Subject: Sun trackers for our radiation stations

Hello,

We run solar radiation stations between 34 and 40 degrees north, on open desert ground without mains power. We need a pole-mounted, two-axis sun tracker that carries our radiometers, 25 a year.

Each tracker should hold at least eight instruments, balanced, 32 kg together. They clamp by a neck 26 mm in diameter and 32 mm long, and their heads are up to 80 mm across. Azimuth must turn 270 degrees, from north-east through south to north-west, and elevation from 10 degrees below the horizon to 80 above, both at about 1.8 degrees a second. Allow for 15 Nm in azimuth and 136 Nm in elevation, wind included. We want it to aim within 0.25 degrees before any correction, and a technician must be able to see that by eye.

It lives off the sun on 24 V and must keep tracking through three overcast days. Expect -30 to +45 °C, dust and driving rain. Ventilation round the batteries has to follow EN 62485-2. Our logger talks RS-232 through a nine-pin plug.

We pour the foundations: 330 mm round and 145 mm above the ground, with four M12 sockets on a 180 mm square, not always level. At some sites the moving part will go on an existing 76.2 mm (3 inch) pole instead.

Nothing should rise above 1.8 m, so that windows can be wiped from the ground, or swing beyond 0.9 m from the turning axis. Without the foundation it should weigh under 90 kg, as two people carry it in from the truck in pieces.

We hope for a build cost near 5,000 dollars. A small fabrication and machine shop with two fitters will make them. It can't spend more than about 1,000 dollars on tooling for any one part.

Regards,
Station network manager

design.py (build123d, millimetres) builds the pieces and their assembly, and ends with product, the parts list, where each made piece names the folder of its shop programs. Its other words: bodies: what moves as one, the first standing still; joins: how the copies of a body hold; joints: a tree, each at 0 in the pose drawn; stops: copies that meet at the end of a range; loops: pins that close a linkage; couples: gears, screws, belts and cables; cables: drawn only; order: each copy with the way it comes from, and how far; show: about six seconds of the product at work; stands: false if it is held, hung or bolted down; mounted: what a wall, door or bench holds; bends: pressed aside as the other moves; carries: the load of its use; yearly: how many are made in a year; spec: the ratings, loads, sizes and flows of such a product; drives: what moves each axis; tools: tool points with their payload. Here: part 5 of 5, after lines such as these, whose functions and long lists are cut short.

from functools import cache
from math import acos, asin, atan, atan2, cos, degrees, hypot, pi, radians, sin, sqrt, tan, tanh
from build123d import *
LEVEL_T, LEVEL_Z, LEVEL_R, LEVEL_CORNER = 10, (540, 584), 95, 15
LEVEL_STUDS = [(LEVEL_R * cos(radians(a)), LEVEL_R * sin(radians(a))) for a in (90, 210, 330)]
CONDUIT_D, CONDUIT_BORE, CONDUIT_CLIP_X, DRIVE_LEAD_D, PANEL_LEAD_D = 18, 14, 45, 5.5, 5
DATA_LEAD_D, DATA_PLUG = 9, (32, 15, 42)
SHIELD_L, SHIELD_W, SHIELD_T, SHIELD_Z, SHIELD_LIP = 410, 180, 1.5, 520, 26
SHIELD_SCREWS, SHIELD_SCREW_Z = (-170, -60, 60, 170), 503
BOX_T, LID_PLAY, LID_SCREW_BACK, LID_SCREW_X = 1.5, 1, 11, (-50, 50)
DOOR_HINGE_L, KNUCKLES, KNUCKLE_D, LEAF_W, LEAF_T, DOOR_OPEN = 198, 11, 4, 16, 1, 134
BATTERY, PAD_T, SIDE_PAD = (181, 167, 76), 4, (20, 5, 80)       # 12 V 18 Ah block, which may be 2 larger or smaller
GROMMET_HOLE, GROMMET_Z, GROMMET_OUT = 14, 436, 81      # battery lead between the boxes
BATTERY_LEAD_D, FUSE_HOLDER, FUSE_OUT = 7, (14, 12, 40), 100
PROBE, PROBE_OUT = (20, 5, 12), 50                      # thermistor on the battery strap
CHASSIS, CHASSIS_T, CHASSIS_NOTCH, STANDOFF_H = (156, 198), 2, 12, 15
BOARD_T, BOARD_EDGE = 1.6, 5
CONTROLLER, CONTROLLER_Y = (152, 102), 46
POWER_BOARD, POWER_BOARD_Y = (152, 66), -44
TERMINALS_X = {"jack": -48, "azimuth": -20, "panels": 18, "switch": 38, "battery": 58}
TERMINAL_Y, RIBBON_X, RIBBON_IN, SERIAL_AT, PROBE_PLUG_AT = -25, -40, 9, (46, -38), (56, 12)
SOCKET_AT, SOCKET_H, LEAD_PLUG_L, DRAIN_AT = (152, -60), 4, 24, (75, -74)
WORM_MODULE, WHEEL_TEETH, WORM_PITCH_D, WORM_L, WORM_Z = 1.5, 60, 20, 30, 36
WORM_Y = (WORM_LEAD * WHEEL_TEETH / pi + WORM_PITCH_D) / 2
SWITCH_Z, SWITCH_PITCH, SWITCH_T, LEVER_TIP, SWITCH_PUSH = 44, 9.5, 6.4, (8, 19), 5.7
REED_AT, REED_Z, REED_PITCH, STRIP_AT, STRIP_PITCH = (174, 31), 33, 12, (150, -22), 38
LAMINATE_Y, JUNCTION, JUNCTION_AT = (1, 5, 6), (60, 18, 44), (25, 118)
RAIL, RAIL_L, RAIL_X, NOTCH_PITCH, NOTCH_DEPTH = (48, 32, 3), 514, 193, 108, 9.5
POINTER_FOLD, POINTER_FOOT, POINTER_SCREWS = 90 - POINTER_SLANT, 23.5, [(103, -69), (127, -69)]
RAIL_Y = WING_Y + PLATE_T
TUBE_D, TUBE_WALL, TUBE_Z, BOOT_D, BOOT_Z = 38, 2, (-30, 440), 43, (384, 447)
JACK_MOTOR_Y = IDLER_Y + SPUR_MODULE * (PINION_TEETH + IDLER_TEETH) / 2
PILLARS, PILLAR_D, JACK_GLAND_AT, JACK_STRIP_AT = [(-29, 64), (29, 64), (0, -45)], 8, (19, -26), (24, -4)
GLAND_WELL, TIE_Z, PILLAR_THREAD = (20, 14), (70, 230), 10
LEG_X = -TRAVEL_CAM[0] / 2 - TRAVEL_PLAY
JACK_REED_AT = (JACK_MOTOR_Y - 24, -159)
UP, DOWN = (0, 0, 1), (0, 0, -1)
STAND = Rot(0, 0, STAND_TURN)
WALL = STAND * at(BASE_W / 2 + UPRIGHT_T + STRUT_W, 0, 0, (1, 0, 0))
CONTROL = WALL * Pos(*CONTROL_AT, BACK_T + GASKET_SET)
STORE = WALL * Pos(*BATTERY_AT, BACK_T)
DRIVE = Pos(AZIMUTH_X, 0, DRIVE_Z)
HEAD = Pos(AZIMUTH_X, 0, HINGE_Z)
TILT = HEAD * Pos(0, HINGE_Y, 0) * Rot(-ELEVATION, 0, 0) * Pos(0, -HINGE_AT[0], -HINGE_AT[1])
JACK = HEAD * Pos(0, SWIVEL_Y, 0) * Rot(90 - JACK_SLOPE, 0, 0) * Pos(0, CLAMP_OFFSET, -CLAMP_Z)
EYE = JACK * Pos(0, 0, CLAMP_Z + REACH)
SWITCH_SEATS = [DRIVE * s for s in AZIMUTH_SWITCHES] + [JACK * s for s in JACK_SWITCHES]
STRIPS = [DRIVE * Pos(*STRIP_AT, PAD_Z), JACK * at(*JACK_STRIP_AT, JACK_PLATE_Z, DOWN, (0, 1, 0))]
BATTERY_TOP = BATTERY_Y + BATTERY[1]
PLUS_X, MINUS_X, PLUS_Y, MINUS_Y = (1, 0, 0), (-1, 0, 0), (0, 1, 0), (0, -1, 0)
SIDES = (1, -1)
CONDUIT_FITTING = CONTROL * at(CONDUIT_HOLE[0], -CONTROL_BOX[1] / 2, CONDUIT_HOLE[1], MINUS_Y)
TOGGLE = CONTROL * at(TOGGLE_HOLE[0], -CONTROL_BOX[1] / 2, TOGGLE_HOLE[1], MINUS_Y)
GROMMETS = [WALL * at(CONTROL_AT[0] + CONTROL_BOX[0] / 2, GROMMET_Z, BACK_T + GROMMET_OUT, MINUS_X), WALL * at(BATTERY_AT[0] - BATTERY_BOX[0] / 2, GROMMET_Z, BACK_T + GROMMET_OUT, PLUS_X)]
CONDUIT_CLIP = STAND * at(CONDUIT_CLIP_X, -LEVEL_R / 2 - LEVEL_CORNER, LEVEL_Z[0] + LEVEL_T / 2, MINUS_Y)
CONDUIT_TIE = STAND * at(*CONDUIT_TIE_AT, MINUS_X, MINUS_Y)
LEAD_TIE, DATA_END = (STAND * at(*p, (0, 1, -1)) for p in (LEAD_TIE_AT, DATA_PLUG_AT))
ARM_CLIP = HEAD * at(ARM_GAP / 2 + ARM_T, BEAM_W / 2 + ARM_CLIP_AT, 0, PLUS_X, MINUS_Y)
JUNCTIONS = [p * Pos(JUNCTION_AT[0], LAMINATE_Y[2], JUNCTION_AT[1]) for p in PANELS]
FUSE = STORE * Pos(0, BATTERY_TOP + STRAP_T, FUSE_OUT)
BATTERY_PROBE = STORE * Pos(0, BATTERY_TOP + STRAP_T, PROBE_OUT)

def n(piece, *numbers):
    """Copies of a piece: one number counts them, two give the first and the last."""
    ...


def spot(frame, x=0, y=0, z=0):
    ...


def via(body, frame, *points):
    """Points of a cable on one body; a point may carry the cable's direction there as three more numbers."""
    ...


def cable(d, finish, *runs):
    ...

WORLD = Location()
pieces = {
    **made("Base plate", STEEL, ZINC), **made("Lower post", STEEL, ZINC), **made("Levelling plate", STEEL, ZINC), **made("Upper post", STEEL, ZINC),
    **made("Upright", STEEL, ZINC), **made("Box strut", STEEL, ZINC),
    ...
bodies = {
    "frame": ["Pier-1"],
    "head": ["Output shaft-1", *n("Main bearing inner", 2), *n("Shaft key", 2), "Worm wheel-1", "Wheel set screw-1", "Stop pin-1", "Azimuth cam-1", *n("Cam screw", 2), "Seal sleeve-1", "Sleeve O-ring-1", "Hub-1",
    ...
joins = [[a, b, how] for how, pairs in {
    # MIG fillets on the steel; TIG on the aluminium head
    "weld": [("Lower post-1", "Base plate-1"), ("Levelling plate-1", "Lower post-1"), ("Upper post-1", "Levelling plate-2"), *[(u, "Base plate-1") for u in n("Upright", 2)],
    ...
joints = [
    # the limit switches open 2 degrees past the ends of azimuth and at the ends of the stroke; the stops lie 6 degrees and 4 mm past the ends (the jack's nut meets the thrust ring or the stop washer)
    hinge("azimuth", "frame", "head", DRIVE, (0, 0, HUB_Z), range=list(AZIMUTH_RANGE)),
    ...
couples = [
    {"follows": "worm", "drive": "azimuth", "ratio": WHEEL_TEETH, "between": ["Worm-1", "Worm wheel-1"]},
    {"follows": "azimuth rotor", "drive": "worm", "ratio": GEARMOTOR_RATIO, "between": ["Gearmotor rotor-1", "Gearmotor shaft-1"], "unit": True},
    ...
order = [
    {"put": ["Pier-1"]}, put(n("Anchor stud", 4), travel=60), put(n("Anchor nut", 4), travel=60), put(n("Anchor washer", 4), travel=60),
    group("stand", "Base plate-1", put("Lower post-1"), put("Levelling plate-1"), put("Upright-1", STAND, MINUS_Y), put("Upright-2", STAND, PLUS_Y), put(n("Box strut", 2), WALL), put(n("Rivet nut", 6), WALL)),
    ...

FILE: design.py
# Supply: two 10 W panels in series (34 V, 0.6 A; 55 V open in frost) charge the 24 V battery through terminal J3, the charge switch and the blocking diode, which joins J1 ahead of fuse and toggle.
# The charge switch is on by itself, also with the toggle off. Comparator U3 opens it against a 0.1% reference at 28.3 V (25 C), and the microcontroller can hold it off.
# The battery probe (two thin cores of the battery lead, J7) moves that to 29.8 V at -10 C and 27.2 V at 50 C.
# 24 V rail, 5 A: the batteries, through a 7.5 A fuse beside them, J1, the board's 5 A fuse and the power toggle (J2), feed both bridges; the toggle cuts both drives from batteries and panels alike. 5 V rail, 0.5 A: regulator on the controller board, fed by the ribbon.
# Azimuth motor (0.4 A, limited to 0.8 A): bridge U1, terminal J4, conduit, azimuth lead, plug and socket under the case, terminal strip, both limit switches in series.
# Jack motor (3.1 A, limited to 3.7 A): bridge U2, terminal J5, conduit, jack lead, terminal strip, both limit switches in series.
# Each reed switch: the other two cores of its drive's lead, the ribbon, and a counter input of the microcontroller. The worm and the screw lock themselves: no brakes.
# Both bridges report their current and their faults through the ribbon. Each morning the counts are zeroed at the morning end of azimuth and the top of elevation, where the lever is longest.
# All limits are met at quarter speed. A zero counts only if pulses and current stop together and both return on backing off: current without pulses is a jam, and none either way a loose plug.
# Earth: 0 V, with both surge diodes, goes through plated fixing holes, standoffs, the bare chassis plate and the box screws to the stand.
# The data lead, in a sleeve outside the conduit, takes the RS-232 port to a plug for a PC; the earth bond ties the post to the back plate. A heat-shrink boot closes the conduit's end
# The jack's and the panels' leads hang free from the conduit to their tie and clip, 900 mm where full azimuth needs 700; their points between only give the loop its shape
# The leads inside the conduit aren't drawn, and each four-core lead ends on its plug as one
BREAKOUT, CORE_D, POWER_D = (101, -78, 564), 1.4, 2.6
LOW, HIGH = POWER_BOARD_Y + TERMINAL_Y, BOX_T + STANDOFF_H + BOARD_T
RIBBON_Y = POWER_BOARD_Y + POWER_BOARD[1] / 2 - RIBBON_IN, CONTROLLER_Y - CONTROLLER[1] / 2 + RIBBON_IN
RISER = [(118, -104, 590), (108, -150, 624), (72, -168, 668), (38, -138, 698), (26, -92, 734), (46, -56, 778)]


def terminal(name, dx=0):
    return via("frame", CONTROL, (TERMINALS_X[name] + dx, LOW, HIGH + 30, *DOWN), (TERMINALS_X[name] + dx, LOW, HIGH + 1.5, *DOWN))


def battery_post(k, side, *heading):
    return via("frame", STORE, (side * 78, BATTERY_TOP - 2, BOX_T + PAD_T + (k + 0.5) * BATTERY[2], *heading))


def riser(dx):
    """Out of the conduit and up to the mount."""
    return via("frame", STAND, BREAKOUT, *[(x + dx, y, z) for x, y, z in RISER])


def drive_wiring(body, frame, k, split, motor_leads, reed_leads, links):
    """Four cores to the terminal strip; from there through both limit switches to the motor, and to the reed switch."""
    def post(i, side, heading):
        return via(body, STRIPS[k], (7 * i - 10.5, side, 8, *heading))

    def tag(i, x, heading):
        return via(body, SWITCH_SEATS[2 * k + i], (x, -5, SWITCH_T / 2 + 1.5, *heading))

    return [*[cable(CORE_D, colour, via(body, frame, split), post(i, -1, DOWN)) for i, colour in enumerate(CORE_COLOURS)],
            cable(CORE_D, CORE_COLOURS[0], post(0, 1, UP), via(body, frame, *links[0]), tag(0, 8, DOWN)),
            cable(CORE_D, CORE_COLOURS[0], tag(0, -8, UP), via(body, frame, *links[1]), tag(1, 8, DOWN)),
            cable(CORE_D, CORE_COLOURS[0], tag(1, -8, UP), via(body, frame, *links[2], motor_leads[0])),
            cable(CORE_D, CORE_COLOURS[1], post(1, 1, UP), via(body, frame, *links[3], motor_leads[1])),
            *[cable(CORE_D, CORE_COLOURS[i], post(i, 1, UP), via(body, frame, *links[4], lead)) for i, lead in zip((2, 3), reed_leads)]]


CORE_COLOURS = ["red plastic", "black plastic", "white plastic", "blue plastic"]
CASE_SPLIT, JACK_SPLIT = (*SOCKET_AT, 8, *UP), (*JACK_GLAND_AT, -128, *UP)
UNDER_TUBE = -(TUBE_D + DRIVE_LEAD_D) / 2
cables = [
    cable(CONDUIT_D, "grey plastic", via("frame", CONDUIT_FITTING, (0, 0, 12, *UP), (0, 0, 40, *UP)),
          via("frame", STAND, (257, -106, 147), (212, -125, 80), (125, -165, 32)), via("frame", CONDUIT_TIE, (0, 0, 0, *UP)),
          via("frame", STAND, (-120, -165, 58), (-159, -150, 168), (-145, -135, 297), (-88, -102, 421), (-30, -80, 515)),
          via("frame", CONDUIT_CLIP, (0, CONDUIT_D / 2 + 7, CONDUIT_D / 2 + 1, *PLUS_X)), via("frame", STAND, BREAKOUT)),
    *[cable(d, "black rubber", via("frame", CONDUIT_FITTING, (0, 0, -8, *DOWN)), terminal(name)) for name, d in (("jack", DRIVE_LEAD_D), ("azimuth", DRIVE_LEAD_D), ("panels", PANEL_LEAD_D))],
    cable(DRIVE_LEAD_D, "black rubber", riser(6), via("frame", WORLD, (84, -58, 830), (114, -60, 880)), via("frame", DRIVE, (*SOCKET_AT, -45, *UP), (*SOCKET_AT, 6 - SOCKET_H - LEAD_PLUG_L, *UP))),
    cable(DRIVE_LEAD_D, "black rubber", riser(0), via("frame", WORLD, (78, -10, 795), (72, 70, 815)), via("head", HEAD, (50, 160, -250), (30, 235, -180), (8, 272, -100)),
          via("jack", JACK, (0, UNDER_TUBE - 22, 262), *[(0, UNDER_TUBE, z, *DOWN) for z in TIE_Z[::-1]], (6, -42, 5), (12, -66, -70), (17, -70, -150), (19, -52, -204), (*JACK_GLAND_AT, -182, *UP), JACK_SPLIT)),
    cable(PANEL_LEAD_D, "black rubber", riser(-6), via("frame", WORLD, (78, -10, 789), (76, 70, 809)), via("head", HEAD, (55, 160, -254), (44, 235, -180), (40, 258, -80), (41, 225, -22)),
          via("head", ARM_CLIP, (0, PANEL_LEAD_D / 2 + 7, PANEL_LEAD_D / 2 + 1, *PLUS_X)), via("head", HEAD, (50, 80, -20), (68, 10, -32), (84, -70, -34)),
          via("platform", TILT, (98, 122, -8), (110, 80, -70), (94, 52, -140), (52, 44, -200)), via("platform", JUNCTIONS[1], (0, JUNCTION[1] / 2, -JUNCTION[2] / 2, *UP))),
    cable(PANEL_LEAD_D, "black rubber", via("platform", JUNCTIONS[0], (0, JUNCTION[1] / 2, -JUNCTION[2] / 2, *DOWN)), via("platform", TILT, (-16, 24, 182), (-8, 49, 150, *DOWN), (8, 49, -75, *DOWN)),
          via("platform", JUNCTIONS[1], (0, JUNCTION[1], 0, *MINUS_Y))),
    cable(DATA_LEAD_D, "black rubber", via("frame", STAND, BREAKOUT, (122, -55, 582), (108, 10, 590), (110, 80, 575)), via("frame", LEAD_TIE, (0, 0, 0, *UP)), via("frame", DATA_END, (0, 0, 8, *UP))),
    cable(8, "black rubber", via("frame", STAND, (LEVEL_STUDS[2][0] + 10, LEVEL_STUDS[2][1], LEVEL_Z[0] + LEVEL_T + 4), (118, -10, 556), (128, 70, 540), (132, 135, 512)),
          via("frame", WALL, (SHIELD_SCREWS[-1], SHIELD_SCREW_Z, -SHIELD_T - 2, *UP))),
    cable(POWER_D, CORE_COLOURS[0], battery_post(1, -1, *PLUS_Y), via("frame", FUSE, (-62, 8, 30), (-18, 6, 54), (0, FUSE_HOLDER[1] / 2, FUSE_HOLDER[2], *DOWN))),
    cable(POWER_D, CORE_COLOURS[0], via("frame", FUSE, (0, FUSE_HOLDER[1] / 2, 0, *DOWN)), via("frame", GROMMETS[1], (0, 0, 14, *DOWN))),
    cable(POWER_D, CORE_COLOURS[1], battery_post(0, -1, *PLUS_Y), via("frame", STORE, (-66, BATTERY_TOP + 9, 60)), via("frame", GROMMETS[1], (0, 0, 14, *DOWN))),
    cable(BATTERY_LEAD_D, "black rubber", via("frame", GROMMETS[1], (0, 0, 14, *DOWN)), via("frame", GROMMETS[0], (0, 0, 10, *UP))),
    *[cable(POWER_D, CORE_COLOURS[k], via("frame", GROMMETS[0], (0, 0, 10, *UP)), via("frame", CONTROL, (58, 20, 78 + 3 * k, *MINUS_Y)), terminal("battery", 5 * k - 2.5)) for k in (0, 1)],
    *[cable(CORE_D, CORE_COLOURS[k], via("frame", BATTERY_PROBE, (-PROBE[0] / 2, PROBE[1] / 2, 4 * k - 4, *MINUS_X)), via("frame", GROMMETS[1], (0, 0, 14, *DOWN))) for k in (2, 3)],
    *[cable(CORE_D, CORE_COLOURS[k], via("frame", GROMMETS[0], (0, 0, 10, *UP)), via("frame", CONTROL, *[(PROBE_PLUG_AT[0] + 2.5 * (k - 2.5), POWER_BOARD_Y + PROBE_PLUG_AT[1], HIGH + z, *DOWN) for z in (25, 1.5)])) for k in (2, 3)],
    cable(POWER_D, CORE_COLOURS[0], battery_post(0, 1, *PLUS_Y), via("frame", STORE, (78, BATTERY_TOP + 16, GROMMET_OUT, *UP)), battery_post(1, 1, *MINUS_Y)),
    *[cable(POWER_D, CORE_COLOURS[0], via("frame", TOGGLE, (s * 10, 0, -BOX_T - 24, *DOWN)), terminal("switch", s * 2.5)) for s in SIDES],
    cable(1, "grey plastic", via("frame", CONTROL, (RIBBON_X, RIBBON_Y[0], HIGH, *UP), (RIBBON_X, sum(RIBBON_Y) / 2, HIGH + 24, *PLUS_Y), (RIBBON_X, RIBBON_Y[1], HIGH, *DOWN))),
    cable(4, "grey plastic", via("frame", CONDUIT_FITTING, (0, 0, -8, *DOWN)), via("frame", CONTROL, *[(SERIAL_AT[0], CONTROLLER_Y + SERIAL_AT[1], HIGH + z, *DOWN) for z in (35, 0)])),
    *drive_wiring("frame", DRIVE, 0, CASE_SPLIT, [(158, WORM_Y - 17.5, WORM_Z + dz, *PLUS_Y) for dz in (1.5, -1.5)], [(REED_AT[0] + dx, REED_AT[1] - 11, REED_Z + 3, *PLUS_Y) for dx in (-2, 2)],
                  [[(120, -30, 52), (70, -45, 60)], [(0, -64, 60)], [(-25, -70, 64), (50, -66, 66), (120, -10, 56)], [(152, 0, 40)], [(163, -6, 38)]]),
    *drive_wiring("jack", JACK, 1, JACK_SPLIT, [(12, JACK_MOTOR_Y - 20.8, z, -0.5, 0.866, 0) for z in (-141, -144)], [(LEG_X + 6, JACK_REED_AT[0], JACK_REED_AT[1] + dz, *MINUS_X) for dz in (-4, 4)],
                  [[(14, -24, -110)], [(5, -33, -120)], [(7, -28, -140), (15, 0, -138)], [(18, 8, -128)], [(16, 20, -148)]]),
]

product = {
    "name": "Pole-mounted two-axis sun tracker for radiometers",
    "yearly": 25,
    "pieces": pieces, "bodies": bodies, "joins": joins, "joints": joints, "couples": couples, "order": order, "cables": cables,
    "loops": [{"between": ["rod", "platform"], "at": spot(EYE), "axis": [1, 0, 0]}],
    "stops": [{"joint": "pointer fold", "at": a, "between": ["Pointer-1", "Pointer stop pin-1"]} for a in (-POINTER_FOLD, 0)]
             + [{"joint": "door", "at": a, "between": ["Control lid-1", stop]} for a, stop in ((0, "Latch lug-1"), (DOOR_OPEN, "Hinge leaf-1"))],
    "bends": [[lever, cam] for lever, cam in zip(n("Switch lever", 4), 2 * ["Azimuth cam-1"] + 2 * ["Travelling cam-1"])],
    "drives": [{"joint": "azimuth", "by": ["Gearmotor-1", "Gearmotor rotor-1"], "rated": 21, "peak": 45, "speed": 1.8},
               {"joint": "elevation", "by": ["Jack motor-1", "Jack rotor-1"], "rated": 190, "peak": 230, "speed": 1.8}],
    "tools": [{"on": "Wing plate-1", "at": spot(TILT, 0, RAIL_Y + RAIL[1] / 2, 0), "payload_kg": 32}],
    "show": [{"move": {"azimuth": 30, "elevation": -17}, "seconds": 1}, {"move": {"azimuth": -35, "elevation": 35}, "seconds": 1.5},
             {"move": {"azimuth": -90, "elevation": 58, "pointer fold": -POINTER_FOLD}, "seconds": 1.5}, {"move": {"azimuth": -200, "elevation": -12}, "seconds": 2},
             {"move": {"azimuth": 0, "elevation": 0, "pointer fold": 0}, "seconds": 2}],
    "stands": False, "mounted": ["Pier-1"],
    "spec": {"grams": 99000, "volts": 24, "watts": 85, "loads": [{"joint": "azimuth", "newton_metres": 15}, {"joint": "elevation", "newton_metres": 136}]},
    "carries": [{"on": n("Instrument rail", 2), "newtons": 314}],
}
